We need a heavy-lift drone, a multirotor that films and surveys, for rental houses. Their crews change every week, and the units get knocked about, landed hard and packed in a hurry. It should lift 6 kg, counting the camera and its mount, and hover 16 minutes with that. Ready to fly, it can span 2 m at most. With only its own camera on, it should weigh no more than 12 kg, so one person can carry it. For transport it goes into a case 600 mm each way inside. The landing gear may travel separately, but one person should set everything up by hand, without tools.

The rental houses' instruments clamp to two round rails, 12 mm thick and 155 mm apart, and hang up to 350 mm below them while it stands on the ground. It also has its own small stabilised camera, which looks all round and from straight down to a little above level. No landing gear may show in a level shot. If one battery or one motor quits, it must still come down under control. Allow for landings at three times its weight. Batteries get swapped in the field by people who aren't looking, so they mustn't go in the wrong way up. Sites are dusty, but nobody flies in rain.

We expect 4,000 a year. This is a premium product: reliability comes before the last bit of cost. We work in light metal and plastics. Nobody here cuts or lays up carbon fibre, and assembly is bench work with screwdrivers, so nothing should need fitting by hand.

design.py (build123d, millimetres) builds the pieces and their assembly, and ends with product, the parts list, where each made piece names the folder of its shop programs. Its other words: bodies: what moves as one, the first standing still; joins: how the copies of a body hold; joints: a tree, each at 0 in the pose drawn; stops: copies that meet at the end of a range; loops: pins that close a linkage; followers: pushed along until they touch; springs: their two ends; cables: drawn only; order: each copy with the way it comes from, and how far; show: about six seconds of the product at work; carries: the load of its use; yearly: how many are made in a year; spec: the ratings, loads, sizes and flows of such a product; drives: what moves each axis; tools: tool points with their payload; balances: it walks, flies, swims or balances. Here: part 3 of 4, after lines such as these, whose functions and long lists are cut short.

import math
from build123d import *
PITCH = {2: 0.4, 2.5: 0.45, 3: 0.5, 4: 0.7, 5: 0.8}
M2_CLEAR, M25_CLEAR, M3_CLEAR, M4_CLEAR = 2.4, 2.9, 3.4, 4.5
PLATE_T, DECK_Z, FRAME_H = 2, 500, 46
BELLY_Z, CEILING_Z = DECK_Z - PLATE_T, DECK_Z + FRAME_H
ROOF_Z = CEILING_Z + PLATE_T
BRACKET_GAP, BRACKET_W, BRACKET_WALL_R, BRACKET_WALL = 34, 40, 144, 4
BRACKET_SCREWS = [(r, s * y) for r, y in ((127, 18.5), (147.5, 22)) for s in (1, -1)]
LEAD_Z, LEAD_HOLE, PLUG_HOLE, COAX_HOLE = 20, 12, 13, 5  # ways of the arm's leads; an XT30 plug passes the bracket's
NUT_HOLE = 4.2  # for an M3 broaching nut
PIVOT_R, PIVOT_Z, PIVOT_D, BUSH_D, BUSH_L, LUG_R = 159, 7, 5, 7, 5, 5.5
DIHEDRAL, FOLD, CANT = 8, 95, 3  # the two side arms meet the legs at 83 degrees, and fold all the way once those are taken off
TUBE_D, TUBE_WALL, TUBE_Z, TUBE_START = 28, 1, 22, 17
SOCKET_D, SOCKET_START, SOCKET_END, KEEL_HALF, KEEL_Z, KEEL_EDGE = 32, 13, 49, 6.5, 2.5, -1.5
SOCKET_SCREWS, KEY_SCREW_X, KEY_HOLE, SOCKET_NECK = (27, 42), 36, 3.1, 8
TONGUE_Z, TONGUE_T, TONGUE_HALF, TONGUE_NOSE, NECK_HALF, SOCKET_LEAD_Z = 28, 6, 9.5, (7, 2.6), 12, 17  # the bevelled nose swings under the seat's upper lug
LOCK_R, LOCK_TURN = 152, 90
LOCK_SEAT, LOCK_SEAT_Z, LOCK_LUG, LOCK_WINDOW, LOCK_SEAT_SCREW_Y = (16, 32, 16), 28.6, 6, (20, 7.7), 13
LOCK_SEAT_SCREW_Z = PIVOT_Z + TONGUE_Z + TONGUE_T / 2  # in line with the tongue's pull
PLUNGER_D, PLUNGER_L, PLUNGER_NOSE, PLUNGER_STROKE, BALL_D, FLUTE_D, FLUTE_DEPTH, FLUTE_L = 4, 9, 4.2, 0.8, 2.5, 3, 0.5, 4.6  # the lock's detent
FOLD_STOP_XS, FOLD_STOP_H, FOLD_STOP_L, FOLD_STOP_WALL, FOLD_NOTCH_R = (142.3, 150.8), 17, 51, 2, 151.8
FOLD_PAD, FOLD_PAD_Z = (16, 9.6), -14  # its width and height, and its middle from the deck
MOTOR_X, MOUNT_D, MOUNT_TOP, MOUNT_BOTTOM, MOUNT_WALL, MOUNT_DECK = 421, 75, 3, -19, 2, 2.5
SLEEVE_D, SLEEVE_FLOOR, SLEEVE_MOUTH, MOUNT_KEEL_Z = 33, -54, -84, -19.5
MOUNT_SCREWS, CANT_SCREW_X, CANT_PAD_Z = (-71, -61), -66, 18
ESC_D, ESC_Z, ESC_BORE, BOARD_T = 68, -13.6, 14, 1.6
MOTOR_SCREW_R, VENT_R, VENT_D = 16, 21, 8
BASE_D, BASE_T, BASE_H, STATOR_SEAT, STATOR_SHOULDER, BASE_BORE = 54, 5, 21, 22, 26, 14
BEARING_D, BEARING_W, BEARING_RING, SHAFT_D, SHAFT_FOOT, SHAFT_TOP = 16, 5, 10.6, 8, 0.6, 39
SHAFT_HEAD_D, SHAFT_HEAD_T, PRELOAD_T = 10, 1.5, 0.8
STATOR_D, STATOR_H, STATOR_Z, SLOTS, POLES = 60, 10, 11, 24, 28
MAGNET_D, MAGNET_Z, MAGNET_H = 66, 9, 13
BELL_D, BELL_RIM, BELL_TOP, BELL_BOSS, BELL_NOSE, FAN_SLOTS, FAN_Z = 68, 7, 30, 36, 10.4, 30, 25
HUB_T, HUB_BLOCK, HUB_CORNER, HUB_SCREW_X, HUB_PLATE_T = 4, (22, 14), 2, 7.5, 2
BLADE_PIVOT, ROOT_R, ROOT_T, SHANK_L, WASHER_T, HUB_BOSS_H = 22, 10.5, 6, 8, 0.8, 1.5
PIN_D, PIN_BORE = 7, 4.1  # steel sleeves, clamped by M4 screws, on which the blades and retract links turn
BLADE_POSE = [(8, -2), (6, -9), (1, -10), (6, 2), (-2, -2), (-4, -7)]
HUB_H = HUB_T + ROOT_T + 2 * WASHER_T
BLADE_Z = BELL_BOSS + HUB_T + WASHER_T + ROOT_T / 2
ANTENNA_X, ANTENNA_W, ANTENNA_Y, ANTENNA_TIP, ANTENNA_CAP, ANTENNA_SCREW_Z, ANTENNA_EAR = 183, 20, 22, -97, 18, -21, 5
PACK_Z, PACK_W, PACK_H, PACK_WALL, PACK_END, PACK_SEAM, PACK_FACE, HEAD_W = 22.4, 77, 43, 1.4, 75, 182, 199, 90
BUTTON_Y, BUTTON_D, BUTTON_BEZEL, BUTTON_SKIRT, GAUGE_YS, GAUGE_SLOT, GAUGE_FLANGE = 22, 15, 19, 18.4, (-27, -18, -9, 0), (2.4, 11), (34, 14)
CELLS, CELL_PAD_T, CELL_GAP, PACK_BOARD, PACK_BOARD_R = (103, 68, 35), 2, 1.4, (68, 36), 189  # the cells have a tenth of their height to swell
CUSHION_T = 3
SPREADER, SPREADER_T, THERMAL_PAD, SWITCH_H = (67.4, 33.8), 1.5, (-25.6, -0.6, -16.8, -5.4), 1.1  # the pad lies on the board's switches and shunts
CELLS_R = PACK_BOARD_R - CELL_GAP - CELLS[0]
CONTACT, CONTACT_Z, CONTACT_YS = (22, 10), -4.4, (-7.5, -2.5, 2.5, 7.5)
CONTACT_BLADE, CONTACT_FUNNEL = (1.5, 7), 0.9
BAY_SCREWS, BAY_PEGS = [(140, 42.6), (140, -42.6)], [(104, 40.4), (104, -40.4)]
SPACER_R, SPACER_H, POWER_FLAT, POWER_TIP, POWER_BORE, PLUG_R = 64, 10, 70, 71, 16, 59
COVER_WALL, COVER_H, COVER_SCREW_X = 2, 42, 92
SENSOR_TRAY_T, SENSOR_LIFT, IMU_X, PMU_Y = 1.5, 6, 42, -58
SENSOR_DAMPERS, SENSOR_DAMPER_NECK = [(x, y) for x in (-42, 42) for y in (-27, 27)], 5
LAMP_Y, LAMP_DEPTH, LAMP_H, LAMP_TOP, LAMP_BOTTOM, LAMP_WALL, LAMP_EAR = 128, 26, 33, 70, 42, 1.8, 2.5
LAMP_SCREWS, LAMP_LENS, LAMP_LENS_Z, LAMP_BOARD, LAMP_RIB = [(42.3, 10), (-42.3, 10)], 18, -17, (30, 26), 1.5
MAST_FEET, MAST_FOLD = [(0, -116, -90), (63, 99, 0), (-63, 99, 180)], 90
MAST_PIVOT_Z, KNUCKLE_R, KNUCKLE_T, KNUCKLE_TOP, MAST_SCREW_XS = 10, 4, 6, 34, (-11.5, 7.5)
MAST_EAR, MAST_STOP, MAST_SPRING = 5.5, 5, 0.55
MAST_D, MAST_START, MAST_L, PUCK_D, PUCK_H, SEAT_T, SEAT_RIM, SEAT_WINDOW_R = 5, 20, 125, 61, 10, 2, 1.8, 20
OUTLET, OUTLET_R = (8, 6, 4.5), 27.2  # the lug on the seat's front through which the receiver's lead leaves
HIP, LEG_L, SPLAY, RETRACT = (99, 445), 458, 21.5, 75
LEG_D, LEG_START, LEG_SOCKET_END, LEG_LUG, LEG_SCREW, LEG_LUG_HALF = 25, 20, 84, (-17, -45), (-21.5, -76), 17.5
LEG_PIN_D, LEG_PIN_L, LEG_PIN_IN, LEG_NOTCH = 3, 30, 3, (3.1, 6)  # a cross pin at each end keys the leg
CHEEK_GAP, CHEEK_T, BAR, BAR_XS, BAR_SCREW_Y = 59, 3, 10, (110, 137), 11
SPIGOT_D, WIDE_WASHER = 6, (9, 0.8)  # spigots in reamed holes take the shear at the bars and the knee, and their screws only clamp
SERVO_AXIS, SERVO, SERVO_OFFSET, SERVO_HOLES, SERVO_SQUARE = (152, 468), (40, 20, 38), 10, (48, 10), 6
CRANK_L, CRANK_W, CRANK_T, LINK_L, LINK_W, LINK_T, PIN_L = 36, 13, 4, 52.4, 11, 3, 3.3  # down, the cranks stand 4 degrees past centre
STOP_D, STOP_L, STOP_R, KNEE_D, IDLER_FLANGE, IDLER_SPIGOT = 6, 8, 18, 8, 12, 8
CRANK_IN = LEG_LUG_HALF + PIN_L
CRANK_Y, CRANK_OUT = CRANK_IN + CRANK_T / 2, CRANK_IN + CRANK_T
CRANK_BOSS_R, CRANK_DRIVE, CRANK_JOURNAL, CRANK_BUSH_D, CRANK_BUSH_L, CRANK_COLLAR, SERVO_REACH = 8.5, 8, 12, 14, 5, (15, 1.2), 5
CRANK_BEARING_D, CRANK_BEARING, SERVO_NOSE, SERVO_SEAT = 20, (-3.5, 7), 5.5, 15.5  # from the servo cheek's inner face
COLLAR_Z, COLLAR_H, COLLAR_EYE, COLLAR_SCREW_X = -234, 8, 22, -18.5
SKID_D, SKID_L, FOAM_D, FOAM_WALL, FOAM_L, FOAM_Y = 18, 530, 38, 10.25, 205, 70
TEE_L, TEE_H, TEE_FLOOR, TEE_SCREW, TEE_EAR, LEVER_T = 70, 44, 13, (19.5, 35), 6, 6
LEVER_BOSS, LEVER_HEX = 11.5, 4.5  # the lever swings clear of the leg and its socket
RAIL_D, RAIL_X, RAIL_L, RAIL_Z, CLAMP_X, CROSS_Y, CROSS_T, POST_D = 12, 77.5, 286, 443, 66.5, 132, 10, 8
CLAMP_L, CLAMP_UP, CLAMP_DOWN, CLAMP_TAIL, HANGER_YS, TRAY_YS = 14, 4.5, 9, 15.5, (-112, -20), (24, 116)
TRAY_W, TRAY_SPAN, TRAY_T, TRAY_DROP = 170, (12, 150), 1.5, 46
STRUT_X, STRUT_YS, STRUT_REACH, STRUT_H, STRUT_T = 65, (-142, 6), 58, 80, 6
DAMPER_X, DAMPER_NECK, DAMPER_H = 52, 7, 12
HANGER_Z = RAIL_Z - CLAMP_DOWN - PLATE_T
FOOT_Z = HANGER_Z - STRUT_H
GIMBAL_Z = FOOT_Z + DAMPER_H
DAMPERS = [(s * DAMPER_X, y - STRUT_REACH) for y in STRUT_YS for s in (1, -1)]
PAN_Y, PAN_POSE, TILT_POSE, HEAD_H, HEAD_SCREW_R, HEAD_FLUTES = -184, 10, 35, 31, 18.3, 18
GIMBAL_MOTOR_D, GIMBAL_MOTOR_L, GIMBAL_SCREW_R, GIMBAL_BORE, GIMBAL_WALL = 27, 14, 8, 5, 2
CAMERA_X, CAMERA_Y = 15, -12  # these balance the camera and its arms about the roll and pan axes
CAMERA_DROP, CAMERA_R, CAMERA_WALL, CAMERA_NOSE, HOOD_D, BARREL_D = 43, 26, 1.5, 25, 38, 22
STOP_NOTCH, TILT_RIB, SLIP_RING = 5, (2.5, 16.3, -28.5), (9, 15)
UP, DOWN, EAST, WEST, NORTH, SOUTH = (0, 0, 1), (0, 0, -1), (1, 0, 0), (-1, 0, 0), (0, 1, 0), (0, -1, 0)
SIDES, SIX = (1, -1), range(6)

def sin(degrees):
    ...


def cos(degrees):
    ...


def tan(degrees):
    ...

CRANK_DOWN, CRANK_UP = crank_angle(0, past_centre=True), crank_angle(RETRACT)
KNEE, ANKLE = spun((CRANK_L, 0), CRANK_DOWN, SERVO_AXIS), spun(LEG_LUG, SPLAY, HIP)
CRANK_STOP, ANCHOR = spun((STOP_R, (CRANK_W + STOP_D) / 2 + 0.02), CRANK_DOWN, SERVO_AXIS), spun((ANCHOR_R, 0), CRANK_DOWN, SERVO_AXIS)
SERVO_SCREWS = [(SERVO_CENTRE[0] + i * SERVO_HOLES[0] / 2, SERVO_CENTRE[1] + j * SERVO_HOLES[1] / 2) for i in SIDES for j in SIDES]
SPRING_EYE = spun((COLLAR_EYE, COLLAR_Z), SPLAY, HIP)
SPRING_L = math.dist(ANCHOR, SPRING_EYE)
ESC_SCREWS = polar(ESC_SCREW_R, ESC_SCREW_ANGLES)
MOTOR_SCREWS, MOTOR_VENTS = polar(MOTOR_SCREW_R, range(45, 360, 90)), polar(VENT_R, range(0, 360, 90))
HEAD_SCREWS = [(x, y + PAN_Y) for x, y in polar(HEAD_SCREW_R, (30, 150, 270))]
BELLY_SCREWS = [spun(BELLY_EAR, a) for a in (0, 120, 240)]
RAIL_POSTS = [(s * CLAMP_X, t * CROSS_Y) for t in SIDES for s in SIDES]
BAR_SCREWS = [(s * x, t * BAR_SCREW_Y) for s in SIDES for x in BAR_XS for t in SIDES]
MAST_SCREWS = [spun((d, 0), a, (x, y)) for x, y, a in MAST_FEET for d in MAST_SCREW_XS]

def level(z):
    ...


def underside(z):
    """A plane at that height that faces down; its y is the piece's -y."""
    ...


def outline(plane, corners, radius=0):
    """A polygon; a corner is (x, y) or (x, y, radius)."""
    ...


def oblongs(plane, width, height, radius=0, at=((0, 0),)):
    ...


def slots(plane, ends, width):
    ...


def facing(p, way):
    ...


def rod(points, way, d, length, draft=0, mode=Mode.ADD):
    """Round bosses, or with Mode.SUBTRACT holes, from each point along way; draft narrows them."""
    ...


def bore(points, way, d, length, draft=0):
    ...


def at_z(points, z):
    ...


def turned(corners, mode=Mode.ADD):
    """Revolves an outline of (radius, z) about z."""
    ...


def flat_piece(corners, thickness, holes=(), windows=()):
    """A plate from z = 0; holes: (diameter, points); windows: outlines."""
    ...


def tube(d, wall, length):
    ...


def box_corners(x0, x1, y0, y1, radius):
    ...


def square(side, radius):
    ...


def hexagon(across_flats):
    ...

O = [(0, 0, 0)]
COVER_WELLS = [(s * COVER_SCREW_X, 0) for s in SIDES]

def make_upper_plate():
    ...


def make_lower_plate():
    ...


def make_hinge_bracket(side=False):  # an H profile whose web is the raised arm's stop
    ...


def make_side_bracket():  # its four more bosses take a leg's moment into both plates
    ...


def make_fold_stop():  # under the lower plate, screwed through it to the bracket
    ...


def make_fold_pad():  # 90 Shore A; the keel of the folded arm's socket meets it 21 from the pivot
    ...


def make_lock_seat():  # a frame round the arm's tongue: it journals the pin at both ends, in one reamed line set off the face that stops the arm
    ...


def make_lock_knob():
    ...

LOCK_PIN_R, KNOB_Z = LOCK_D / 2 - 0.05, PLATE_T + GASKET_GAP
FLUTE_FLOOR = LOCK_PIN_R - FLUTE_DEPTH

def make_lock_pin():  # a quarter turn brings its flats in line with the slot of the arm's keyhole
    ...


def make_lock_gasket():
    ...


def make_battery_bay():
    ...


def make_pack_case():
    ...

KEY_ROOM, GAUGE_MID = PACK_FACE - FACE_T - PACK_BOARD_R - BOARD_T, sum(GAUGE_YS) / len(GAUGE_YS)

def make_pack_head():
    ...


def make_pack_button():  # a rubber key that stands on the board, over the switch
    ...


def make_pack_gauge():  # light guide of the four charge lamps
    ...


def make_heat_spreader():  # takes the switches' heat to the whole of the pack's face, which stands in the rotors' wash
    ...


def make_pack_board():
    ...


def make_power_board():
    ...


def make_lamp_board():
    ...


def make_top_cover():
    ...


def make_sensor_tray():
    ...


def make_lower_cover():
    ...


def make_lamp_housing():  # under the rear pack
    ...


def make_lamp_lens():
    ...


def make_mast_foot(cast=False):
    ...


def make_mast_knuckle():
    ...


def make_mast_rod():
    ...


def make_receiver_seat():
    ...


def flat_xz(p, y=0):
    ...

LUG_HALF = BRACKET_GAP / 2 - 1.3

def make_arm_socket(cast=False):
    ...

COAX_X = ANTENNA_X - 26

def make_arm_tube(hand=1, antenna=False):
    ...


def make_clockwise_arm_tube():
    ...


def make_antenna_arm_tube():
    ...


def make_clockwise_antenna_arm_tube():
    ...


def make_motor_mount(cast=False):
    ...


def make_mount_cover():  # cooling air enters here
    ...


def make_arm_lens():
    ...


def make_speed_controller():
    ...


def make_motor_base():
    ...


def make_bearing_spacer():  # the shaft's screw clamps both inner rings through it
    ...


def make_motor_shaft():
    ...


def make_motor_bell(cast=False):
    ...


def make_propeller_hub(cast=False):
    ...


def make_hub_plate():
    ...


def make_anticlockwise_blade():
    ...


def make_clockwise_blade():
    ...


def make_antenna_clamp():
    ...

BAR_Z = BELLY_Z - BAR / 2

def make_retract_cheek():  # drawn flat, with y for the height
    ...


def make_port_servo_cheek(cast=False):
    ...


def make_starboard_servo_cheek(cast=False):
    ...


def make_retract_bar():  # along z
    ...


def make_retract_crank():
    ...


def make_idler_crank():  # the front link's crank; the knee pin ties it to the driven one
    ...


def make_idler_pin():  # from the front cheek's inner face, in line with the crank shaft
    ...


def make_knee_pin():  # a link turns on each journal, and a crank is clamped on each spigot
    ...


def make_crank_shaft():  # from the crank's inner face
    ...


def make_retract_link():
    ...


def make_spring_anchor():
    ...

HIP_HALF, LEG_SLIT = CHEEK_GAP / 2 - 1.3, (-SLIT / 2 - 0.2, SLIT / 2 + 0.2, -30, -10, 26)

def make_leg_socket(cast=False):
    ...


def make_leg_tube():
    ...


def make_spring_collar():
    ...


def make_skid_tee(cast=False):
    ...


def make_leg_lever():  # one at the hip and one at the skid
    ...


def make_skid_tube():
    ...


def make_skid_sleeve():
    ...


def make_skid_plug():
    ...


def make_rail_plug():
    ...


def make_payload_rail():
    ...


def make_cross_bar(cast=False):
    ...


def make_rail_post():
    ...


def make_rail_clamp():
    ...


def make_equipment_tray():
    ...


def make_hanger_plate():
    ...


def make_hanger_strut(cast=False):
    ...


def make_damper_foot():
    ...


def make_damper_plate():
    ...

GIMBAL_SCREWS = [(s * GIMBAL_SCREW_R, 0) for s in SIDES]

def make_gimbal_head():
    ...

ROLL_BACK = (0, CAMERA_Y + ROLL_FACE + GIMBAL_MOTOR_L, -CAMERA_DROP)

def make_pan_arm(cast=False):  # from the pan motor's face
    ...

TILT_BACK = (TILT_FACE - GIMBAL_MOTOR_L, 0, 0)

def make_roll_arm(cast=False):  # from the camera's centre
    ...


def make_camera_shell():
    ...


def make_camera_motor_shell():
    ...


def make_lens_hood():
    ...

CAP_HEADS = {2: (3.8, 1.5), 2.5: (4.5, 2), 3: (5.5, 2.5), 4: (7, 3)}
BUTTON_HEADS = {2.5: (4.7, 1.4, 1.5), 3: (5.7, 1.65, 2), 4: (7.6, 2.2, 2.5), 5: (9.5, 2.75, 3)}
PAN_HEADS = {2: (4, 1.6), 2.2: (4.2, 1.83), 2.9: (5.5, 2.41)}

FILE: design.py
def headed(head, key, size, length, shoulder=(0, 0)):
    with BuildPart() as screw:
        turned([(0, 0), *head, (0, head[-1][1])])
        rod(O, DOWN, size, length)
        if shoulder[0]:
            rod(O, DOWN, *shoulder)
        extrude(outline(underside(head[-1][1]), hexagon(key)), head[-1][1] * 0.55, mode=Mode.SUBTRACT)
    return screw.part


def make_cap_screw(size, length):
    d, key = CAP_HEADS[size]
    return headed([(d / 2, 0), (d / 2, size * 0.9), (d / 2 - size * 0.1, size)], key, size, length)


def make_button_screw(size, length):
    d, high, key = BUTTON_HEADS[size]
    return headed([(d / 2, 0), (d / 2, high * 0.15), (d * 0.4, high * 0.65), (key * 0.62, high)], key, size, length)


def make_pan_screw(size, length):
    d, high = PAN_HEADS[size]
    return headed([(d / 2, 0), (d / 2, high * 0.5), (d * 0.32, high)], d * 0.35, size, length)


def make_shoulder_screw(d, length, size, thread):
    return headed([(d * 0.9, 0), (d * 0.9, d * 0.7), (d * 0.8, d * 0.75)], d / 2, size, length + thread, (d - 0.04, length))


def make_hex_bolt(size, length, flats, high):
    with BuildPart() as bolt:
        extrude(outline(Plane.XY, hexagon(flats)), high)
        rod(O, DOWN, size, length)
    return bolt.part


def make_lock_nut(size, flats, high):
    with BuildPart() as nut:
        extrude(outline(Plane.XY, hexagon(flats)), size * 0.8)
        rod(O, UP, flats * 0.94, high, 3)
        bore(O, UP, size, high)
    return nut.part


def make_press_nut():  # its knurled shank broaches the laminate, and is drawn smooth
    with BuildPart() as nut:
        turned([(1.5, -1.5), (NUT_HOLE / 2 + 0.03, -1.5), (NUT_HOLE / 2 + 0.03, 0), (2.8, 0), (2.8, 1.5), (1.5, 1.5)])
    return nut.part


def make_sleeve(length):
    return tube(PIN_D - 0.06, (PIN_D - 0.06 - PIN_BORE) / 2, length)


def make_plunger_case():  # from its nose; its spring is left out
    with BuildPart() as case:
        rod(O, UP, PLUNGER_D, PLUNGER_L)
        bore(O, UP, BALL_D + 0.06, BALL_D)
        extrude(outline(underside(PLUNGER_L), hexagon(2)), 2, mode=Mode.SUBTRACT)
    return case.part


def make_plunger_ball():
    with BuildPart() as ball:
        Sphere(BALL_D / 2)
    return ball.part


def make_thermal_pad():  # drawn as it is squeezed
    return flat_piece(box_corners(*THERMAL_PAD, 0.5), KEY_ROOM - SPREADER_T - SWITCH_H)


def make_flanged_bush():  # oversize, as sold for an H7 hole
    with BuildPart() as bush:
        turned([(PIVOT_D / 2, 1), (5.3, 1), (5.3, 0), (BUSH_D / 2 + 0.025, 0), (BUSH_D / 2 + 0.025, 1 - BUSH_L), (PIVOT_D / 2, 1 - BUSH_L)])
    return bush.part


def make_crank_bush():  # oversize, as sold for an H7 hole
    with BuildPart() as bush:
        r, seat = CRANK_JOURNAL / 2, CRANK_BUSH_D / 2 + 0.025
        turned([(r, 1), (9, 1), (9, 0), (seat, 0), (seat, 1 - CRANK_BUSH_L), (r, 1 - CRANK_BUSH_L)])
    return bush.part


def make_grommet(hole, panel):
    r = hole / 2
    with BuildPart() as grommet:
        turned([(r - 1, -1.2), (r + 1.5, -1.2, 0.6), (r + 1.5, 0), (r, 0), (r, panel), (r + 1.5, panel), (r + 1.5, panel + 1.2, 0.6), (r - 1, panel + 1.2)])
    return grommet.part


def make_lead_bush():
    r = GIMBAL_BORE / 2 + 0.5
    with BuildPart() as bush:
        turned([(r - 0.6, -GIMBAL_WALL + 0.2), (r - 0.02, -GIMBAL_WALL + 0.2), (r - 0.02, 0), (r + 0.8, 0), (r + 0.8, 0.6), (r - 0.6, 0.6, 0.4)])
    return bush.part


def make_cell_pad(thickness=CELL_PAD_T):
    return flat_piece(box_corners(-CELLS[1] / 2 + 2, CELLS[1] / 2 - 2, -CELLS[2] / 2 + 2, CELLS[2] / 2 - 2, 2), thickness)


def make_spacer(d, length):
    return tube(d, (d - 3) / 2, length)


def make_cased_unit(length, width, height, radius=3):
    with BuildPart() as unit:
        extrude(oblongs(Plane.XY, length, width, radius), height)
        chamfer(unit.edges().group_by(Axis.Z)[-1], 1)
    return unit.part


def make_damper(neck, ball, gap, below, above, pin=0):
    """A silicone ball between two plates that it snaps into; the large one has a safety pin through it."""
    n, lip = neck / 2, neck / 2 + 1.2
    with BuildPart() as damper:
        turned([(0, -below - 1.5), (lip - 0.6, -below - 1.5), (lip, -below), (n, -below), (n, 0), (lip, 0), (ball / 2, gap / 2, gap / 2.2), (lip, gap), (n, gap),
                (n, gap + above), (lip, gap + above), (lip - 0.6, gap + above + 1.5), (0, gap + above + 1.5)])
        if pin:
            rod([(0, 0, (gap - pin) / 2)], UP, 5.5, pin)
    return damper.part


def make_stator():
    with BuildPart() as stator:
        turned([(STATOR_SEAT / 2, 0), (17, 0), (17, STATOR_H), (STATOR_SEAT / 2, STATOR_H)])
        with Locations((0, 0, STATOR_H / 2)), PolarLocations(22.3, SLOTS):
            Box(11, 4, STATOR_H + 5.6)
        with Locations((0, 0, STATOR_H / 2)), PolarLocations(STATOR_D / 2 - 1.3, SLOTS):
            Box(2.2, 6, STATOR_H)
    return stator.part


def make_magnet_ring():
    with BuildPart() as ring:
        add(tube(MAGNET_D, 1, MAGNET_H))
        with Locations((0, 0, MAGNET_H / 2 + 0.5)), PolarLocations(STATOR_D / 2 + 1.4, POLES):
            Box(1.9, 5.5, MAGNET_H - 1)
    return ring.part


def make_receiver():
    with BuildPart() as puck:
        r = PUCK_D / 2
        turned([(0, 0), (r - 2, 0), (r - 2, SEAT_RIM + 0.2), (r, SEAT_RIM + 0.2), (r - 0.6, PUCK_H - 2, 2.5), (r - 5, PUCK_H - 1), (r - 5, PUCK_H - 0.6), (0, PUCK_H)])
        extrude(oblongs(Plane.XY, OUTLET[0] + 0.4, OUTLET[1] + 2, at=[(0, -OUTLET_R - 0.8)]), OUTLET[2] + 0.2, mode=Mode.SUBTRACT)
    return puck.part


def make_antenna():
    y0, y1, z = ANTENNA_Y - 3.5, ANTENNA_Y + 3.5, ANTENNA_SCREW_Z
    with BuildPart() as antenna:
        extrude(outline(Plane.YZ, [(ANTENNA_EAR, z + 3.5), (y1, z + 11, 8), (y1, ANTENNA_TIP, 2), (y0, ANTENNA_TIP, 2), (y0, z - 6, 8), (ANTENNA_EAR, z - 5)]), ANTENNA_W / 2 - 1, both=True)
        bore([(0, ANTENNA_EAR, z)], NORTH, 3, 8)
        extrude(oblongs(Plane.YZ, 1, 0.8, at=[(y, ANTENNA_TIP + ANTENNA_CAP) for y in (y0, y1)]), ANTENNA_W, both=True, mode=Mode.SUBTRACT)  # the seam of its tip
        extrude(oblongs(Plane.XZ.offset(-y1), 5, 30, 2, [(0, z - 14)]), 0.8, mode=Mode.SUBTRACT)
    return antenna.part


def make_cell_stack():
    with BuildPart() as stack:
        extrude(oblongs(Plane.YZ, *CELLS[1:], 3), CELLS[0])
        for s in SIDES:  # six pouches, one on another
            extrude(oblongs(Plane.YZ, 1.6, 0.6, at=[(s * CELLS[1] / 2, CELLS[2] * i / 6) for i in range(-2, 3)]), CELLS[0], mode=Mode.SUBTRACT)
    return stack.part


def make_pack_socket():
    with BuildPart() as socket:
        extrude(oblongs(Plane.YZ, CONTACT[0] - 0.2, CONTACT[1] - 0.2, 1), PACK_WALL)
        extrude(oblongs(Plane.YZ.offset(PACK_WALL), CONTACT[0] + 4, CONTACT[1] + 4, 1), CELLS_R - PACK_END - PACK_WALL - CELL_GAP)
        poles, (thick, wide) = [(y, 0) for y in CONTACT_YS], CONTACT_BLADE
        extrude(oblongs(Plane.YZ, thick + 0.04, wide + 0.6, at=poles), 7.5, mode=Mode.SUBTRACT)
        extrude(oblongs(Plane.YZ, thick + 2 * CONTACT_FUNNEL, wide + 2 * CONTACT_FUNNEL, at=poles), 1.5, taper=32, mode=Mode.SUBTRACT)
    return socket.part


PLUG_Z = PACK_Z + CONTACT_Z - SPACER_H - BOARD_T


def make_pack_plug():
    with BuildPart() as blades:
        body = PACK_END - PLUG_R - 0.4
        extrude(oblongs(Plane.XY, body, CONTACT[0], 1, [(body / 2, 0)]), 2 * PLUG_Z)
        poles = [(y, PLUG_Z) for y in CONTACT_YS]
        extrude(oblongs(Plane.YZ.offset(body), *CONTACT_BLADE, at=poles), 6.4)
        extrude(oblongs(Plane.YZ.offset(body + 6.4), *CONTACT_BLADE, at=poles), 1, taper=25)
    return blades.part


def make_servo_case():  # standard size, 40 x 20, from its flange; the output points to -z
    with BuildPart() as case:
        extrude(oblongs(level(-SERVO_NOSE), *SERVO[:2], 2, [(-SERVO_OFFSET, 0)]), SERVO[2])
        extrude(oblongs(Plane.XY, SERVO_HOLES[0] + 7, SERVO[1] - 2, 1.5, [(-SERVO_OFFSET, 0)]), 2.5)
        bore([(x - SERVO_AXIS[0], z - SERVO_AXIS[1], 0) for x, z in SERVO_SCREWS], UP, M25_CLEAR, 2.5)
        bore([(0, 0, -SERVO_NOSE)], UP, 8.06, 8)
    return case.part


def make_servo_output():  # from the servo's flange
    with BuildPart() as output:
        rod([(0, 0, -SERVO_NOSE - 0.5)], UP, 8, 8.45)
        extrude(outline(underside(-SERVO_NOSE - 0.5), square(SERVO_SQUARE, 1.4)), SERVO_REACH)
    return output.part


def make_leg_spring():
    """From the anchor at z = 0 down to the collar: a long hook, the coils (drawn as a tube), a pull loop and a hook."""
    wire, top, bottom = 1, -SPRING_L + 121, -SPRING_L + 36
    with BuildPart() as spring:
        for z, s in ((-0.58, 1), (0.58 - SPRING_L, -1)):
            with BuildSketch(Plane.YZ):
                with Locations((0, z - s * 2.9)):
                    Circle(wire / 2)
            revolve(axis=Axis((0, 0, z), (0, -s, 0)), revolution_arc=235)
        rod([(0, 0, -3.3)], DOWN, wire - 0.1, -top - 3)
        turned([(0, top), (3.3, top - 1), (3.3, bottom + 1), (0, bottom), (0, bottom + 1.2), (2.6, bottom + 2), (2.6, top - 2), (0, top - 1.2)])
        rod([(0, 0, bottom + 0.5)], DOWN, wire - 0.1, bottom + SPRING_L - 2.9)
        rod([(0, 0, top + 11)], UP, 3.6, 5)  # the long hook's ferrule
        extrude(slots(Plane.XZ, [((0, -SPRING_L + 11), (0, bottom - 6))], 8), 1, both=True)
        extrude(slots(Plane.XZ, [((0, -SPRING_L + 11), (0, bottom - 6))], 4), 1, both=True, mode=Mode.SUBTRACT)
    return spring.part


def make_gimbal_stator():
    with BuildPart() as stator:
        turned([(3.53, 0), (GIMBAL_MOTOR_D / 2, 0), (GIMBAL_MOTOR_D / 2, 4), (10, 4), (10, 9.5), (3.53, 9.5)])
        bore(at_z(GIMBAL_SCREWS, 0), UP, 2, 3.8)
    return stator.part


def make_gimbal_rotor():
    r = GIMBAL_MOTOR_D / 2
    with BuildPart() as rotor:
        turned([(GIMBAL_BORE / 2, 0.5), (3.5, 0.5), (3.5, 9.55), (10.4, 9.55), (10.4, 4.4), (r, 4.4), (r, GIMBAL_MOTOR_L), (GIMBAL_BORE / 2, GIMBAL_MOTOR_L)])
        bore(at_z(GIMBAL_SCREWS, GIMBAL_MOTOR_L), DOWN, 2, 3.8)
    return rotor.part


def make_slip_ring_case():  # the pan axis winds no cable, so it needs no stop
    with BuildPart() as case:
        rod(O, UP, *SLIP_RING)
        bore(O, UP, GIMBAL_BORE + 0.06, 8)
    return case.part


def make_slip_ring_rotor():  # its stub sits in the pan motor's hollow shaft
    with BuildPart() as rotor:
        rod([(0, 0, -8)], UP, GIMBAL_BORE - 0.04, 15.95)
    return rotor.part


def make_camera_module():  # from the hood's seat, which it looks through along +z
    with BuildPart() as module:
        turned([(0, 3.8), (BARREL_D / 2 - 2, 3), (BARREL_D / 2, 3), (BARREL_D / 2, -1.5), (BARREL_D / 2 + 1.5, -1.5), (BARREL_D / 2 + 1.5, -9), (0, -9)])
        extrude(oblongs(underside(-9), 26, 26, 3), 30)
    return module.part


# ---------------------------------------------------------------- where things stand
def spot(place, x=0, y=0, z=0):
    return [round(v, 4) for v in (place * Pos(x, y, z)).position]


def heading(place, way):
    return [round(v, 6) for v in (place * Pos(*way)).position - place.position]


def fitted(piece, places, points, way):
    """A copy at each point of each place, with its z (a screw's head) toward way."""
    return [place * facing(p, way) * piece for place in places for p in points]


def upright(side, p, y, thickness, angle=0):
    """A flat piece of the landing gear, stood up with its middle at y."""
    return Pos(0, y, 0) * Rot(0, 0, 90 - 90 * side) * Pos(p[0], thickness / 2, p[1]) * Rot(90, 0, 0) * Rot(0, 0, angle)


def servo_place(side, y, angle=0):
    return Plane((side * SERVO_AXIS[0], y, SERVO_AXIS[1]), x_dir=(side * cos(angle), 0, sin(angle)), z_dir=NORTH).location


def both_sides(points, y):
    return [(s * x, y, z) for s in SIDES for x, z in points]


def fore_and_aft(piece, points, y):
    """Copies on both legs' modules, at y behind and before the middle, with their z outward; a negative y turns them inward."""
    return [facing((s * x, t * abs(y), z), (0, t * math.copysign(1, y), 0)) * piece for s in SIDES for t in SIDES for x, z in points]


FRAME = [Pos()]
SECTORS = [Rot(0, 0, 60 * k) for k in SIX]
BAYS = [Rot(0, 0, 30 + 60 * k) * Pos(0, 0, DECK_Z) for k in SIX]
PACKS = [bay * Pos(0, 0, PACK_Z) for bay in BAYS]
PACK_BOARDS = [pack * Plane.YZ.offset(PACK_BOARD_R).location for pack in PACKS]
PAD_SEATS = [Plane(at, NORTH, way).location for at, way in (((CELLS_R, 0, 0), WEST), ((CELLS_R + CELLS[0], 0, 0), EAST))]
CUSHION_SEATS = [Plane((CELLS_R + CELLS[0] / 2, 0, s * CELLS[2] / 2), NORTH, (0, 0, s)).location for s in SIDES]
LOCKS = [sector * Pos(LOCK_R, 0, CEILING_Z) for sector in SECTORS]
LOCK_SEATS = [sector * Pos(LOCK_R, 0, DECK_Z + LOCK_SEAT_Z) for sector in SECTORS]
BALLS = [seat * Pos(0, FLUTE_FLOOR + BALL_D / 2, LOCK_LUG / 2) for seat in LOCK_SEATS]
ARMS = [sector * Pos(PIVOT_R, 0, DECK_Z + PIVOT_Z) * Rot(0, -DIHEDRAL, 0) for sector in SECTORS]
HANDS = [(-1) ** k for k in SIX]  # 1: anticlockwise from above
MOUNTS = [arm * Pos(MOTOR_X, 0, TUBE_Z) * Rot(CANT * hand, 0, 0) for arm, hand in zip(ARMS, HANDS)]
MOTORS = [mount * Pos(0, 0, MOUNT_TOP) for mount in MOUNTS]
ROTORS = [motor * Rot(0, 0, 90) for motor in MOTORS]
BLADES = [[rotor * Rot(0, 0, 180 * i) * Pos(BLADE_PIVOT, 0, BLADE_Z) * Rot(0, 0, a) for i, a in enumerate(pose)] for rotor, pose in zip(ROTORS, BLADE_POSE)]
ANTENNAS = [ARMS[k] * Pos(ANTENNA_X, 0, TUBE_Z) for k in (0, 3)]
FEET = [Pos(x, y, ROOF_Z) * Rot(0, 0, a) for x, y, a in MAST_FEET]
MASTS = [foot * Pos(0, 0, MAST_PIVOT_Z) for foot in FEET]
RECEIVER_SEATS = [Pos(x, y, ROOF_Z + MAST_PIVOT_Z + MAST_START + MAST_L) for x, y, _ in MAST_FEET]  # all three look forward
LAMP = Pos(0, LAMP_Y, BELLY_Z)
LAMP_WALLS = [LAMP * Pos(0, s * (LAMP_DEPTH / 2 - LAMP_WALL + LAMP_LENS_Z * tan(1)), LAMP_LENS_Z) * Rot(s * 89, 0, 0) for s in SIDES]
LEGS = [Rot(0, 0, 90 - 90 * s) * Pos(HIP[0], 0, HIP[1]) * Rot(0, -SPLAY, 0) for s in SIDES]
COLLARS = [leg * Pos(0, 0, COLLAR_Z) for leg in LEGS]
TEES = [leg * Pos(0, 0, -LEG_L) for leg in LEGS]
LEVERS = [place * Pos(*flat_xz(screw, -TEE_EAR - 0.04)) * Rot(90, 0, 0) * Rot(0, 0, turn)
          for ends in zip(LEGS, TEES) for place, screw, turn in zip(ends, (LEG_SCREW, TEE_SCREW), (225, 45))]  # of each leg, the upper one first
SPRING_LEAN = math.degrees(math.atan2(SPRING_EYE[0] - ANCHOR[0], ANCHOR[1] - SPRING_EYE[1]))
LINK_LEAN = math.degrees(math.atan2(ANKLE[1] - KNEE[1], ANKLE[0] - KNEE[0]))
CHEEK_OUT, LINK_Y, SERVO_Y = CHEEK_GAP / 2 + CHEEK_T, LEG_LUG_HALF + PIN_L / 2, CHEEK_GAP / 2 + SERVO_SEAT
SERVO_CHEEKS = [Plane((s * SERVO_AXIS[0], CHEEK_GAP / 2, SERVO_AXIS[1]), x_dir=EAST, z_dir=NORTH).location for s in SIDES]
CLAMPS = [Pos(s * RAIL_X, y, RAIL_Z) * Rot(0, 0, 90 - 90 * s) for y in HANGER_YS + TRAY_YS for s in SIDES]
CLAMP_SCREWS = [(s * CLAMP_X, y) for y in HANGER_YS + TRAY_YS for s in SIDES]
STRUTS = [(s * STRUT_X, y) for y in STRUT_YS for s in SIDES]
TRAY_Z = RAIL_Z - CLAMP_DOWN - TRAY_DROP
SENSOR_Z = ROOF_Z + SENSOR_LIFT + SENSOR_TRAY_T
POWER_Z = DECK_Z + SPACER_H
CONTROL_Y = -122
PAN = Pos(0, PAN_Y, GIMBAL_Z - HEAD_H - GIMBAL_MOTOR_L) * Rot(0, 0, PAN_POSE)
ROLL = PAN * Pos(0, CAMERA_Y, -CAMERA_DROP)
CRADLE = ROLL * Pos(CAMERA_X, 0, 0)
TILT = CRADLE * Rot(TILT_POSE, 0, 0)
HOOD = TILT * facing((0, -CAMERA_NOSE, 0), SOUTH)
# each gimbal motor from its back face, with x through its screws: the fixed part, then the turning one
GIMBAL_STATORS = [Pos(0, PAN_Y, GIMBAL_Z - HEAD_H) * Rot(180, 0, 0), PAN * Plane(ROLL_BACK, UP, SOUTH).location, CRADLE * Plane(TILT_BACK, NORTH, EAST).location]
GIMBAL_ROTORS = [PAN * Plane((0, 0, GIMBAL_MOTOR_L), NORTH, DOWN).location, PAN * Plane(ROLL_BACK, EAST, SOUTH).location, TILT * Plane(TILT_BACK, UP, EAST).location]

if __name__ == "__main__":
    m3x6, m3x8, m3x20, clamp_screw = make_button_screw(3, 6), make_button_screw(3, 8), make_button_screw(3, 20), make_cap_screw(3, 12)
    m2x5, small_tapper, bush, m3_nut, m4_nut = make_pan_screw(2, 5), make_pan_screw(2.2, 6.5), make_flanged_bush(), make_lock_nut(3, 5.5, 4), make_lock_nut(4, 7, 5)
    mount, blade_washer, m3x25, m4x8 = make_motor_mount(), tube(16, 4.4, WASHER_T), make_button_screw(3, 25), make_button_screw(4, 8)
    wide_m3_washer, wide_m4_washer, bar_ends = tube(WIDE_WASHER[0], 2.9, WIDE_WASHER[1]), tube(12, 3.85, 1), [(x, BAR_Z) for x in BAR_XS]

    def copies(piece, places, shift=Pos()):
        return [place * shift * piece for place in places]

    assembly = Compound(children=[
        Pos(0, 0, BELLY_Z) * make_lower_plate(),  # Lower plate-1
        Pos(0, 0, CEILING_Z) * make_upper_plate(),  # Upper plate-1
        *copies(make_hinge_bracket(), SECTORS[1:3] + SECTORS[4:], Pos(0, 0, DECK_Z)),  # Hinge bracket
        *copies(make_side_bracket(), SECTORS[::3], Pos(0, 0, DECK_Z)),  # Side bracket
        *fitted(make_grommet(PLUG_HOLE, BRACKET_WALL), SECTORS, [(BRACKET_WALL_R, 0, DECK_Z + LEAD_Z)], WEST),  # Bracket grommet
        *copies(make_lock_seat(), LOCK_SEATS),  # Lock seat
        *fitted(m3x20, SECTORS, [(BRACKET_WALL_R + LOCK_SEAT[0], s * LOCK_SEAT_SCREW_Y, DECK_Z + LOCK_SEAT_SCREW_Z) for s in SIDES], EAST),  # Lock seat screw
        *fitted(make_plunger_case(), LOCK_SEATS, [(0, PLUNGER_NOSE, LOCK_LUG / 2)], NORTH),  # Lock plunger
        *copies(make_plunger_ball(), BALLS),  # Plunger ball
        *fitted(m3x8, SECTORS, at_z(BRACKET_SCREWS[:2], BELLY_Z), DOWN),  # Lower plate screw
        *copies(make_fold_stop(), SECTORS, Pos(0, 0, BELLY_Z)),  # Fold stop
        *fitted(m3x25, SECTORS, at_z(BRACKET_SCREWS[2:], BELLY_Z - FOLD_STOP_H), DOWN),  # Fold stop screw
        *copies(make_fold_pad(), SECTORS, Plane.YZ.offset(FOLD_STOP_XS[1]).location * Pos(0, DECK_Z + FOLD_PAD_Z, 0)),  # Fold pad
        *fitted(m3x8, SECTORS, at_z(BRACKET_SCREWS, ROOF_Z), UP),  # Upper plate screw
        *copies(make_lock_pin(), LOCKS),  # Lock pin
        *copies(make_lock_gasket(), LOCKS, Pos(0, 0, PLATE_T)),  # Lock gasket
        *copies(make_lock_knob(), LOCKS, Pos(0, 0, KNOB_Z)),  # Lock knob
        *copies(make_battery_bay(), BAYS),  # Battery bay
        *fitted(make_pan_screw(2.9, 9.5), BAYS, at_z(BAY_SCREWS, FRAME_H + PLATE_T), UP),  # Bay screw
        *copies(make_pack_case(), PACKS),  # Pack case
        *copies(make_pack_head(), PACKS),  # Pack head
        *copies(make_cell_stack(), PACKS, Pos(CELLS_R, 0, 0)),  # Cell stack
        *copies(make_cell_pad(), [pack * seat for pack in PACKS for seat in PAD_SEATS]),  # Cell pad
        *copies(make_cell_pad(CUSHION_T), [pack * seat for pack in PACKS for seat in CUSHION_SEATS]),  # Cell cushion
        *copies(make_pack_socket(), PACKS, Pos(PACK_END, 0, CONTACT_Z)),  # Pack socket
        *copies(make_pack_board(), PACK_BOARDS),  # Pack board
        *copies(make_pack_button(), PACK_BOARDS, Pos(BUTTON_Y, 0, BOARD_T)),  # Pack button
        *copies(make_pack_gauge(), PACK_BOARDS, Pos(0, 0, BOARD_T + KEY_ROOM)),  # Pack gauge
        *copies(make_heat_spreader(), PACK_BOARDS, Pos(0, 0, BOARD_T + KEY_ROOM - SPREADER_T)),  # Heat spreader
        *copies(make_thermal_pad(), PACK_BOARDS, Pos(0, 0, BOARD_T + SWITCH_H)),  # Thermal pad
        Pos(0, 0, POWER_Z) * make_power_board(),  # Power board-1
        *copies(make_pack_plug(), BAYS, Pos(PLUG_R, 0, SPACER_H + BOARD_T)),  # Pack plug
        *copies(make_spacer(5.5, SPACER_H), SECTORS, Pos(SPACER_R, 0, DECK_Z)),  # Board spacer
        *fitted(m3x6, SECTORS, [(SPACER_R, 0, POWER_Z + BOARD_T)], UP),  # Board screw

        Pos(0, 0, BELLY_Z) * make_lower_cover(),  # Lower cover-1
        *fitted(m3x6, SECTORS, [(SPACER_R, 0, BELLY_Z)], DOWN),  # Spacer screw
        *fitted(make_press_nut(), FRAME, at_z(BELLY_SCREWS, DECK_Z), UP),  # Lower cover nut
        *fitted(m3x6, FRAME, at_z(BELLY_SCREWS, BELLY_Z - COVER_WALL), DOWN),  # Lower cover screw
        Pos(0, 0, BELLY_Z) * Rot(180, 0, 0) * make_cased_unit(68, 48, 21),  # Radio-1
        LAMP * make_lamp_housing(),  # Lamp housing-1
        LAMP_WALLS[0] * make_lamp_lens(),  # Lamp lens-1
        LAMP_WALLS[1] * Pos(0, 0, LAMP_RIB) * Rot(0, 0, 180) * make_lamp_board(),  # Lamp board-1
        *fitted(make_press_nut(), [LAMP], at_z(LAMP_SCREWS, PLATE_T), UP),  # Lamp nut
        *fitted(m3x6, [LAMP], at_z(LAMP_SCREWS, -LAMP_EAR), DOWN),  # Lamp screw
        *fitted(make_damper(SENSOR_DAMPER_NECK, 9, SENSOR_LIFT, PLATE_T, SENSOR_TRAY_T), FRAME, at_z(SENSOR_DAMPERS, ROOF_Z), UP),  # Sensor damper
        Pos(0, 0, SENSOR_Z - SENSOR_TRAY_T) * make_sensor_tray(),  # Sensor tray-1
        Pos(0, 0, SENSOR_Z) * make_cased_unit(42, 64, 20),  # Flight controller-1
        *copies(make_cased_unit(27, 34, 20), [Pos(s * IMU_X, 0, SENSOR_Z) for s in SIDES]),  # Inertial unit
        Pos(0, PMU_Y, ROOF_Z) * make_cased_unit(51, 34, 14),  # Power module-1
        Pos(0, 0, ROOF_Z) * make_top_cover(),  # Top cover-1
        *fitted(make_press_nut(), FRAME, at_z(COVER_WELLS, CEILING_Z), DOWN),  # Cover nut
        *fitted(m3x6, FRAME, at_z(COVER_WELLS, ROOF_Z + COVER_WALL), UP),  # Top cover screw
        *copies(make_mast_foot(), FEET),  # Mast foot
        *fitted(m3x6, FRAME, at_z(MAST_SCREWS, CEILING_Z), DOWN),  # Mast foot screw
        *fitted(tube(8, 2.4, MAST_SPRING), MASTS, [(0, -KNUCKLE_T / 2, 0)], SOUTH),  # Mast spring
        *fitted(clamp_screw, MASTS, [(0, -KNUCKLE_T / 2 - MAST_SPRING, 0)], SOUTH),  # Mast screw
        *copies(make_mast_knuckle(), MASTS),  # Mast knuckle
        *copies(make_mast_rod(), MASTS, Pos(0, 0, MAST_START)),  # Mast rod
        *copies(make_receiver_seat(), RECEIVER_SEATS),  # Receiver seat
        *copies(make_receiver(), RECEIVER_SEATS, Pos(0, 0, SEAT_T)),  # Receiver
        *fitted(make_shoulder_screw(PIVOT_D, BRACKET_W, 4, 7), ARMS, [(0, BRACKET_W / 2, 0)], NORTH),  # Pivot screw
        *fitted(m4_nut, ARMS, [(0, -BRACKET_W / 2, 0)], SOUTH),  # Pivot nut
        *copies(bush, [arm * facing((0, s * LUG_HALF, 0), (0, s, 0)) for arm in ARMS for s in SIDES]),  # Arm bush
        *copies(make_arm_socket(), ARMS),  # Arm socket
        *fitted(make_grommet(LEAD_HOLE, 6), ARMS, [(TUBE_START, 0, SOCKET_LEAD_Z)], WEST),  # Socket grommet
        *fitted(clamp_screw, ARMS, [(x, KEEL_HALF, KEEL_Z) for x in SOCKET_SCREWS], NORTH),  # Socket screw
        *fitted(make_button_screw(3, 5), ARMS, [(KEY_SCREW_X, 0, TUBE_Z + CANT_PAD_Z)], UP),  # Key screw
        *copies(make_arm_tube(), MOUNTS[2::2], Pos(TUBE_START - MOTOR_X, 0, 0)),  # Arm tube
        *copies(make_clockwise_arm_tube(), MOUNTS[1::4], Pos(TUBE_START - MOTOR_X, 0, 0)),  # Clockwise arm tube
        MOUNTS[0] * Pos(TUBE_START - MOTOR_X, 0, 0) * make_antenna_arm_tube(),  # Antenna arm tube-1
        MOUNTS[3] * Pos(TUBE_START - MOTOR_X, 0, 0) * make_clockwise_antenna_arm_tube(),  # Clockwise antenna arm tube-1
        *fitted(make_grommet(COAX_HOLE, TUBE_WALL), MOUNTS[::3], [(COAX_X - MOTOR_X, 0, -TUBE_D / 2)], UP),  # Coax grommet
        *copies(mount, MOUNTS[:4]),  # Motor mount
        *copies(mount, MOUNTS[4:]),  # Front motor mount
        *fitted(clamp_screw, MOUNTS, [(x, KEEL_HALF + 0.01, MOUNT_KEEL_Z) for x in MOUNT_SCREWS], NORTH),  # Mount screw
        *fitted(make_button_screw(3, 5), MOUNTS, [(CANT_SCREW_X, 0, CANT_PAD_Z)], UP),  # Cant screw
        *copies(make_speed_controller(), MOUNTS, Pos(0, 0, ESC_Z)),  # Speed controller
        *copies(make_arm_lens(), MOUNTS, Pos(0, 0, MOUNT_BOTTOM)),  # Arm lens
        *copies(make_mount_cover(), MOUNTS, Pos(0, 0, MOUNT_BOTTOM)),  # Mount cover
        *fitted(make_button_screw(2.5, 12), MOUNTS, at_z(ESC_SCREWS, MOUNT_BOTTOM), DOWN),  # Mount cover screw
        *copies(make_motor_base(), MOTORS),  # Motor base
        *fitted(m3x8, MOTORS, at_z(MOTOR_SCREWS, -MOUNT_DECK), DOWN),  # Motor screw
        *fitted(make_grommet(VENT_D, MOUNT_DECK + BASE_T), MOTORS, [(0, -VENT_R, -MOUNT_DECK)], UP),  # Motor grommet
        *copies(make_stator(), MOTORS, Pos(0, 0, STATOR_Z)),  # Stator
        *fitted(tube(BEARING_D, (BEARING_D - BEARING_RING) / 2, BEARING_W), MOTORS, [(0, 0, 0), (0, 0, BASE_H - BEARING_W)], UP),  # Bearing outer ring
        *fitted(tube(BEARING_RING, (BEARING_RING - SHAFT_D) / 2, BEARING_W), ROTORS, [(0, 0, 0), (0, 0, BASE_H - BEARING_W)], UP),  # Bearing inner ring
        *copies(make_bearing_spacer(), ROTORS, Pos(0, 0, BEARING_W)),  # Bearing spacer
        *copies(tube(15.8, 1.8, PRELOAD_T), MOTORS, Pos(0, 0, BASE_H - BEARING_W - PRELOAD_T)),  # Preload spring
        *copies(make_motor_shaft(), ROTORS),  # Motor shaft
        *fitted(make_button_screw(5, 8), ROTORS, O, DOWN),  # Shaft screw
        *copies(make_motor_bell(), ROTORS),  # Motor bell
        *copies(make_magnet_ring(), ROTORS, Pos(0, 0, MAGNET_Z)),  # Magnet ring
        *copies(make_propeller_hub(), ROTORS, Pos(0, 0, BELL_BOSS)),  # Propeller hub
        *copies(make_hub_plate(), ROTORS, Pos(0, 0, BELL_BOSS + HUB_H)),  # Hub plate
        *fitted(m3x20, ROTORS, [(s * HUB_SCREW_X, 0, BELL_BOSS + HUB_H + HUB_PLATE_T) for s in SIDES], UP),  # Hub screw
        *fitted(make_button_screw(4, 16), ROTORS, [(s * BLADE_PIVOT, 0, BELL_BOSS + HUB_H + HUB_PLATE_T) for s in SIDES], UP),  # Blade screw
        *fitted(make_sleeve(HUB_H - HUB_T), ROTORS, [(s * BLADE_PIVOT, 0, BELL_BOSS + HUB_T) for s in SIDES], UP),  # Blade sleeve
        *fitted(blade_washer, sum(BLADES, []), [(0, 0, -ROOT_T / 2 - WASHER_T)], UP),  # Blade washer
        *fitted(blade_washer, sum(BLADES, []), [(0, 0, ROOT_T / 2)], UP),  # Blade spring
        *copies(make_anticlockwise_blade(), sum(BLADES[0::2], [])),  # Anticlockwise blade
        *copies(make_clockwise_blade(), sum(BLADES[1::2], [])),  # Clockwise blade
        *copies(make_antenna_clamp(), ANTENNAS),  # Antenna clamp
        *copies(make_antenna(), ANTENNAS),  # Antenna
        *fitted(make_cap_screw(3, 16), ANTENNAS, [(0, -ANTENNA_EAR, ANTENNA_SCREW_Z)], SOUTH),  # Antenna screw
        *copies(make_retract_cheek(), [upright(s, (0, 0), -(CHEEK_GAP + CHEEK_T) / 2, CHEEK_T) for s in SIDES]),  # Retract cheek
        SERVO_CHEEKS[0] * make_port_servo_cheek(),  # Port servo cheek-1
        SERVO_CHEEKS[1] * make_starboard_servo_cheek(),  # Starboard servo cheek-1
        *copies(make_crank_bush(), [facing((s * SERVO_AXIS[0], CHEEK_GAP / 2 + y, SERVO_AXIS[1]), way) for s in SIDES for y, way in zip(CRANK_BEARING, (SOUTH, NORTH))]),  # Crank bush
        *copies(make_crank_shaft(), [servo_place(s, CRANK_IN, CRANK_DOWN) for s in SIDES]),  # Crank shaft
        *copies(make_retract_bar(), [Pos(s * x, 0, BAR_Z) * Rot(90, 0, 0) for s in SIDES for x in BAR_XS]),  # Retract bar
        *fitted(make_cap_screw(3, 18), FRAME, at_z(BAR_SCREWS, BELLY_Z - BAR), DOWN),  # Bar screw
        *fore_and_aft(wide_m3_washer, bar_ends, CHEEK_OUT),  # Cheek washer
        *fore_and_aft(m3x8, bar_ends, CHEEK_OUT + WIDE_WASHER[1]),  # Cheek screw
        *copies(make_servo_case(), [servo_place(s, SERVO_Y) for s in SIDES]),  # Servo case
        *copies(make_servo_output(), [servo_place(s, SERVO_Y, CRANK_DOWN) for s in SIDES]),  # Servo output
        *fitted(make_button_screw(2.5, 8), FRAME, both_sides(SERVO_SCREWS, SERVO_Y + 2.5), NORTH),  # Servo screw
        *copies(make_retract_crank(), [upright(s, SERVO_AXIS, CRANK_Y, CRANK_T, CRANK_DOWN) for s in SIDES]),  # Retract crank
        *fitted(wide_m4_washer, FRAME, both_sides([SERVO_AXIS], CRANK_IN), SOUTH),  # Crank washer
        *fitted(m4x8, FRAME, both_sides([SERVO_AXIS], CRANK_IN - 1), SOUTH),  # Crank screw
        *copies(make_idler_crank(), [upright(s, SERVO_AXIS, -CRANK_Y, CRANK_T, CRANK_DOWN) for s in SIDES]),  # Idler crank
        *fitted(make_idler_pin(), FRAME, both_sides([SERVO_AXIS], -CHEEK_GAP / 2), SOUTH),  # Idler pin
        *fitted(wide_m4_washer, FRAME, both_sides([SERVO_AXIS], -CHEEK_OUT), SOUTH),  # Idler washer
        *fitted(m4x8, FRAME, both_sides([SERVO_AXIS], -CHEEK_OUT - 1), SOUTH),  # Idler screw
        *fore_and_aft(make_spacer(STOP_D, STOP_L), [CRANK_STOP], -CHEEK_GAP / 2),  # Crank stop
        *fore_and_aft(m3x8, [CRANK_STOP], CHEEK_OUT),  # Stop screw
        *copies(make_retract_link(), [upright(s, KNEE, t * LINK_Y, LINK_T, LINK_LEAN) for s in SIDES for t in SIDES]),  # Retract link
        *fitted(make_knee_pin(), FRAME, both_sides([KNEE], 0), NORTH),  # Knee pin
        *fore_and_aft(wide_m3_washer, [KNEE], CRANK_OUT),  # Knee washer
        *fore_and_aft(m3x8, [KNEE], CRANK_OUT + WIDE_WASHER[1]),  # Knee screw
        *fore_and_aft(make_sleeve(PIN_L), [ANKLE], LEG_LUG_HALF),  # Lug sleeve
        *fore_and_aft(tube(9, 2.35, 0.8), [ANKLE], CRANK_IN),  # Lug washer
        *fore_and_aft(make_button_screw(4, 10), [ANKLE], CRANK_IN + 0.8),  # Lug screw
        *fitted(make_shoulder_screw(PIVOT_D, 2 * CHEEK_OUT, 4, 7), FRAME, both_sides([HIP], -CHEEK_OUT), SOUTH),  # Hip screw
        *fitted(m4_nut, FRAME, both_sides([HIP], CHEEK_OUT), NORTH),  # Hip nut
        *copies(bush, [leg * facing((0, s * HIP_HALF, 0), (0, s, 0)) for leg in LEGS for s in SIDES]),  # Hip bush
        *fitted(make_spring_anchor(), FRAME, both_sides([ANCHOR], 0), NORTH),  # Spring anchor
        *copies(make_leg_spring(), [Rot(0, 0, 90 - 90 * s) * Pos(*flat_xz(ANCHOR)) * Rot(0, -SPRING_LEAN, 0) for s in SIDES]),  # Leg spring
        *copies(make_leg_socket(), LEGS),  # Leg socket
        *copies(make_leg_tube(), TEES, Pos(0, 0, TEE_FLOOR)),  # Leg tube
        *fitted(tube(LEG_PIN_D + 0.04, 0.6, LEG_PIN_L), LEGS, [(0, -LEG_PIN_L / 2, z) for z in (-LEG_START - LEG_PIN_IN, TEE_FLOOR + LEG_PIN_IN - LEG_L)], NORTH),  # Leg pin
        *copies(make_spring_collar(), COLLARS),  # Spring collar
        *fitted(make_cap_screw(3, 14), COLLARS, [(COLLAR_SCREW_X, 4.5, 0)], NORTH),  # Collar screw
        *fitted(m3_nut, COLLARS, [(COLLAR_SCREW_X, -4.5, 0)], SOUTH),  # Collar nut
        *copies(make_skid_tee(), TEES),  # Skid tee
        *copies(make_leg_lever(), LEVERS),  # Leg lever
        *copies(make_hex_bolt(4, 25, 7, 2.8), LEVERS, Pos(0, 0, LEVER_BOSS + LEVER_T - LEVER_HEX)),  # Leg bolt
        *fitted(make_skid_tube(), TEES, [(0, -SKID_L / 2, 0)], NORTH),  # Skid tube
        *copies(make_skid_sleeve(), [tee * facing((0, s * FOAM_Y, 0), (0, s, 0)) for tee in TEES for s in SIDES]),  # Skid sleeve
        *copies(make_skid_plug(), [tee * facing((0, s * SKID_L / 2, 0), (0, s, 0)) for tee in TEES for s in SIDES]),  # Skid plug
        *fitted(make_rail_post(), FRAME, at_z(RAIL_POSTS, RAIL_Z + CROSS_T / 2), UP),  # Rail post
        *fitted(m3x25, FRAME, at_z(RAIL_POSTS, DECK_Z), UP),  # Post screw
        *copies(make_cross_bar(), [Pos(0, t * CROSS_Y, RAIL_Z) for t in SIDES]),  # Cross bar
        *fitted(make_button_screw(3, 16), FRAME, at_z(RAIL_POSTS, RAIL_Z - CROSS_T / 2), DOWN),  # Cross bar screw
        *fitted(make_payload_rail(), FRAME, [(s * RAIL_X, -RAIL_L / 2, RAIL_Z) for s in SIDES], NORTH),  # Payload rail
        *copies(make_rail_plug(), [facing((s * RAIL_X, t * RAIL_L / 2, RAIL_Z), (0, t, 0)) for t in SIDES for s in SIDES]),  # Rail plug
        *copies(make_rail_clamp(), CLAMPS),  # Rail clamp
        *fitted(m3x20, FRAME, at_z(CLAMP_SCREWS, RAIL_Z + CLAMP_UP), UP),  # Rail clamp screw
        *fitted(m3_nut, FRAME, at_z(CLAMP_SCREWS[:4], HANGER_Z), DOWN),  # Hanger nut
        *fitted(make_spacer(5, TRAY_DROP), FRAME, at_z(CLAMP_SCREWS[4:], TRAY_Z), UP),  # Tray post
        Pos(0, 0, TRAY_Z - TRAY_T) * make_equipment_tray(),  # Equipment tray-1
        *fitted(m3x8, FRAME, at_z(CLAMP_SCREWS[4:], TRAY_Z - TRAY_T), DOWN),  # Tray screw
        Pos(0, 0, HANGER_Z) * make_hanger_plate(),  # Hanger plate-1
        *copies(make_hanger_strut(), [Pos(x, y, HANGER_Z) for x, y in STRUTS]),  # Hanger strut
        *fitted(m3x8, FRAME, at_z(STRUTS, HANGER_Z + PLATE_T), UP),  # Strut screw
        *copies(make_damper_foot(), [Pos(x, y, FOOT_Z - PLATE_T) * Rot(0, 0, 180 * (x < 0)) for x, y in DAMPERS]),  # Damper foot
        *fitted(m3x8, FRAME, [(x, y - STRUT_REACH, FOOT_Z - PLATE_T) for x, y in STRUTS], DOWN),  # Foot screw
        *fitted(make_damper(DAMPER_NECK, 15, DAMPER_H, PLATE_T, PLATE_T, 44), FRAME, at_z(DAMPERS, FOOT_Z), UP),  # Gimbal damper
        Pos(0, 0, GIMBAL_Z) * make_damper_plate(),  # Damper plate-1
        Pos(0, CONTROL_Y, GIMBAL_Z + PLATE_T) * make_cased_unit(50, 62, 14, 8),  # Gimbal controller-1
        Pos(0, PAN_Y, GIMBAL_Z) * make_gimbal_head(),  # Gimbal head-1
        *fitted(small_tapper, FRAME, at_z(HEAD_SCREWS, GIMBAL_Z + PLATE_T), UP),  # Head screw
        Pos(0, PAN_Y, GIMBAL_Z - HEAD_H + GIMBAL_WALL) * make_slip_ring_case(),  # Slip ring case-1
        Pos(0, PAN_Y, GIMBAL_Z - HEAD_H + GIMBAL_WALL) * make_slip_ring_rotor(),  # Slip ring rotor-1
        *copies(make_gimbal_stator(), GIMBAL_STATORS),  # Gimbal stator
        *copies(make_gimbal_rotor(), GIMBAL_ROTORS),  # Gimbal rotor
        *fitted(m2x5, GIMBAL_STATORS, at_z(GIMBAL_SCREWS, -GIMBAL_WALL), DOWN),  # Gimbal stator screw
        *fitted(m2x5, GIMBAL_ROTORS, at_z(GIMBAL_SCREWS, GIMBAL_MOTOR_L + GIMBAL_WALL), UP),  # Gimbal rotor screw
        *fitted(make_lead_bush(), GIMBAL_STATORS[1:], [(0, 0, -GIMBAL_WALL)], DOWN),  # Stator bush
        *fitted(make_lead_bush(), GIMBAL_ROTORS[:2], [(0, 0, GIMBAL_MOTOR_L + GIMBAL_WALL)], UP),  # Rotor bush
        PAN * make_pan_arm(),  # Pan arm-1
        CRADLE * make_roll_arm(),  # Roll arm-1
        TILT * make_camera_motor_shell(),  # Camera motor shell-1
        TILT * make_camera_shell(),  # Camera shell-1
        HOOD * make_lens_hood(),  # Lens hood-1
        HOOD * make_camera_module(),  # Camera module-1
    ])


# ---------------------------------------------------------------- the product
def of(name, k=0, each=1):
    """The copies of a piece that belong to the k-th arm, pack, mast or leg."""
    return [f"{name}-{k * each + i + 1}" for i in range(each)]


def one(name, k=0):
    return of(name, k)[0]


def set_of(k, *names):
    return [copy for name in names for copy in (of(name, k) if isinstance(name, str) else of(name[0], k, name[1]))]


def mount_of(k):
    return one("Motor mount", k) if k < 4 else one("Front motor mount", k - 4)


def tube_of(k):
    return ("Antenna arm tube-1", "Clockwise arm tube-1", "Arm tube-1", "Clockwise antenna arm tube-1", "Arm tube-2", "Clockwise arm tube-2")[k]


def bracket_of(k):
    return one("Hinge bracket", k - 1 - k // 3) if k % 3 else one("Side bracket", k // 3)


def servo_cheek_of(k):
    return ("Port servo cheek-1", "Starboard servo cheek-1")[k]


def blades_of(k):
    return of("Anticlockwise blade" if HANDS[k] > 0 else "Clockwise blade", k // 2, 2)


def made(material, finish, *names, **more):
    return {name: {"folder": name.lower().replace(" ", "_"), "material": material, "finish": finish, **more} for name in names}


def standard(size, *names, finish="blackened steel"):
    return {name: {"bought": size, "finish": finish} for name in names}


def thread(male, size, start, end):
    return {"male": male, "d": size, "pitch": PITCH[size], "from": list(start), "to": list(end)}


def unit(what, finish, material, grams, *threads):
    return {"bought": what, "finish": finish, "material": material, "grams": grams, **({"threads": list(threads)} if threads else {})}


def shoulder_screw(d, length, size, tip, grams):
    return unit(f"shoulder screw {d} x {length:g} with M{size} thread", "blackened steel", "steel", grams, thread(True, size, (0, 0, -length), (0, 0, -length - tip)))


BLACK, SATIN, ANODISED, RED = "#1b1b1d plastic", "#19191b paint", "#1c1c1e anodised", "#c8202f plastic"
OUTRUNNER = "frameless brushless outrunner motor 6010, 130 rpm/V, 50 V 25 A (40 A peak)"
RETRACT_SERVO = "retract servo 7.4 V 2.5 A, 2.5 N m, metal gears 300:1, with potentiometer and stall cut-off"
PLUNGER = f"spring ball plunger M{PLUNGER_D} x {PLUNGER_L}, ball {BALL_D}, stroke {PLUNGER_STROKE}, 8.5 to 14 N, with thread-lock patch"
GIMBAL_MOTOR = "hollow-shaft gimbal motor 2208, 18 V 0.5 A, with bearings, magnetic encoder and driver"

pieces = {
    **made("phenolic laminate", "#202022 plastic", "Lower plate", "Upper plate", "Sensor tray", "Hanger plate", "Damper plate"),
    **made("aluminium 6061-T6", ANODISED, "Arm tube", "Clockwise arm tube", "Antenna arm tube", "Clockwise antenna arm tube", "Leg tube", "Skid tube", "Payload rail"),
    **made("aluminium 7075-T6", ANODISED, "Mast rod", "Retract crank", "Idler crank", "Retract link"),
    **made("aluminium 6061-T6", ANODISED, "Hinge bracket", "Side bracket", "Lock seat", "Fold stop", "Retract bar", "Rail post", "Rail clamp", "Motor base"),
    **made("aluminium A380", SATIN, "Arm socket", "Motor mount", "Motor bell", "Propeller hub", "Mast foot", "Leg socket", "Skid tee", "Cross bar", "Hanger strut", "Pan arm", "Roll arm",
           "Port servo cheek", "Starboard servo cheek"),
    **made("aluminium A380", "#c8202f paint", "Front motor mount", folder="motor_mount"),
    **made("aluminium 5052-H32", ANODISED, "Hub plate", "Retract cheek", "Damper foot", "Heat spreader"),
    **made("aluminium 5052-H32", "#8e8e90 anodised", "Equipment tray"),
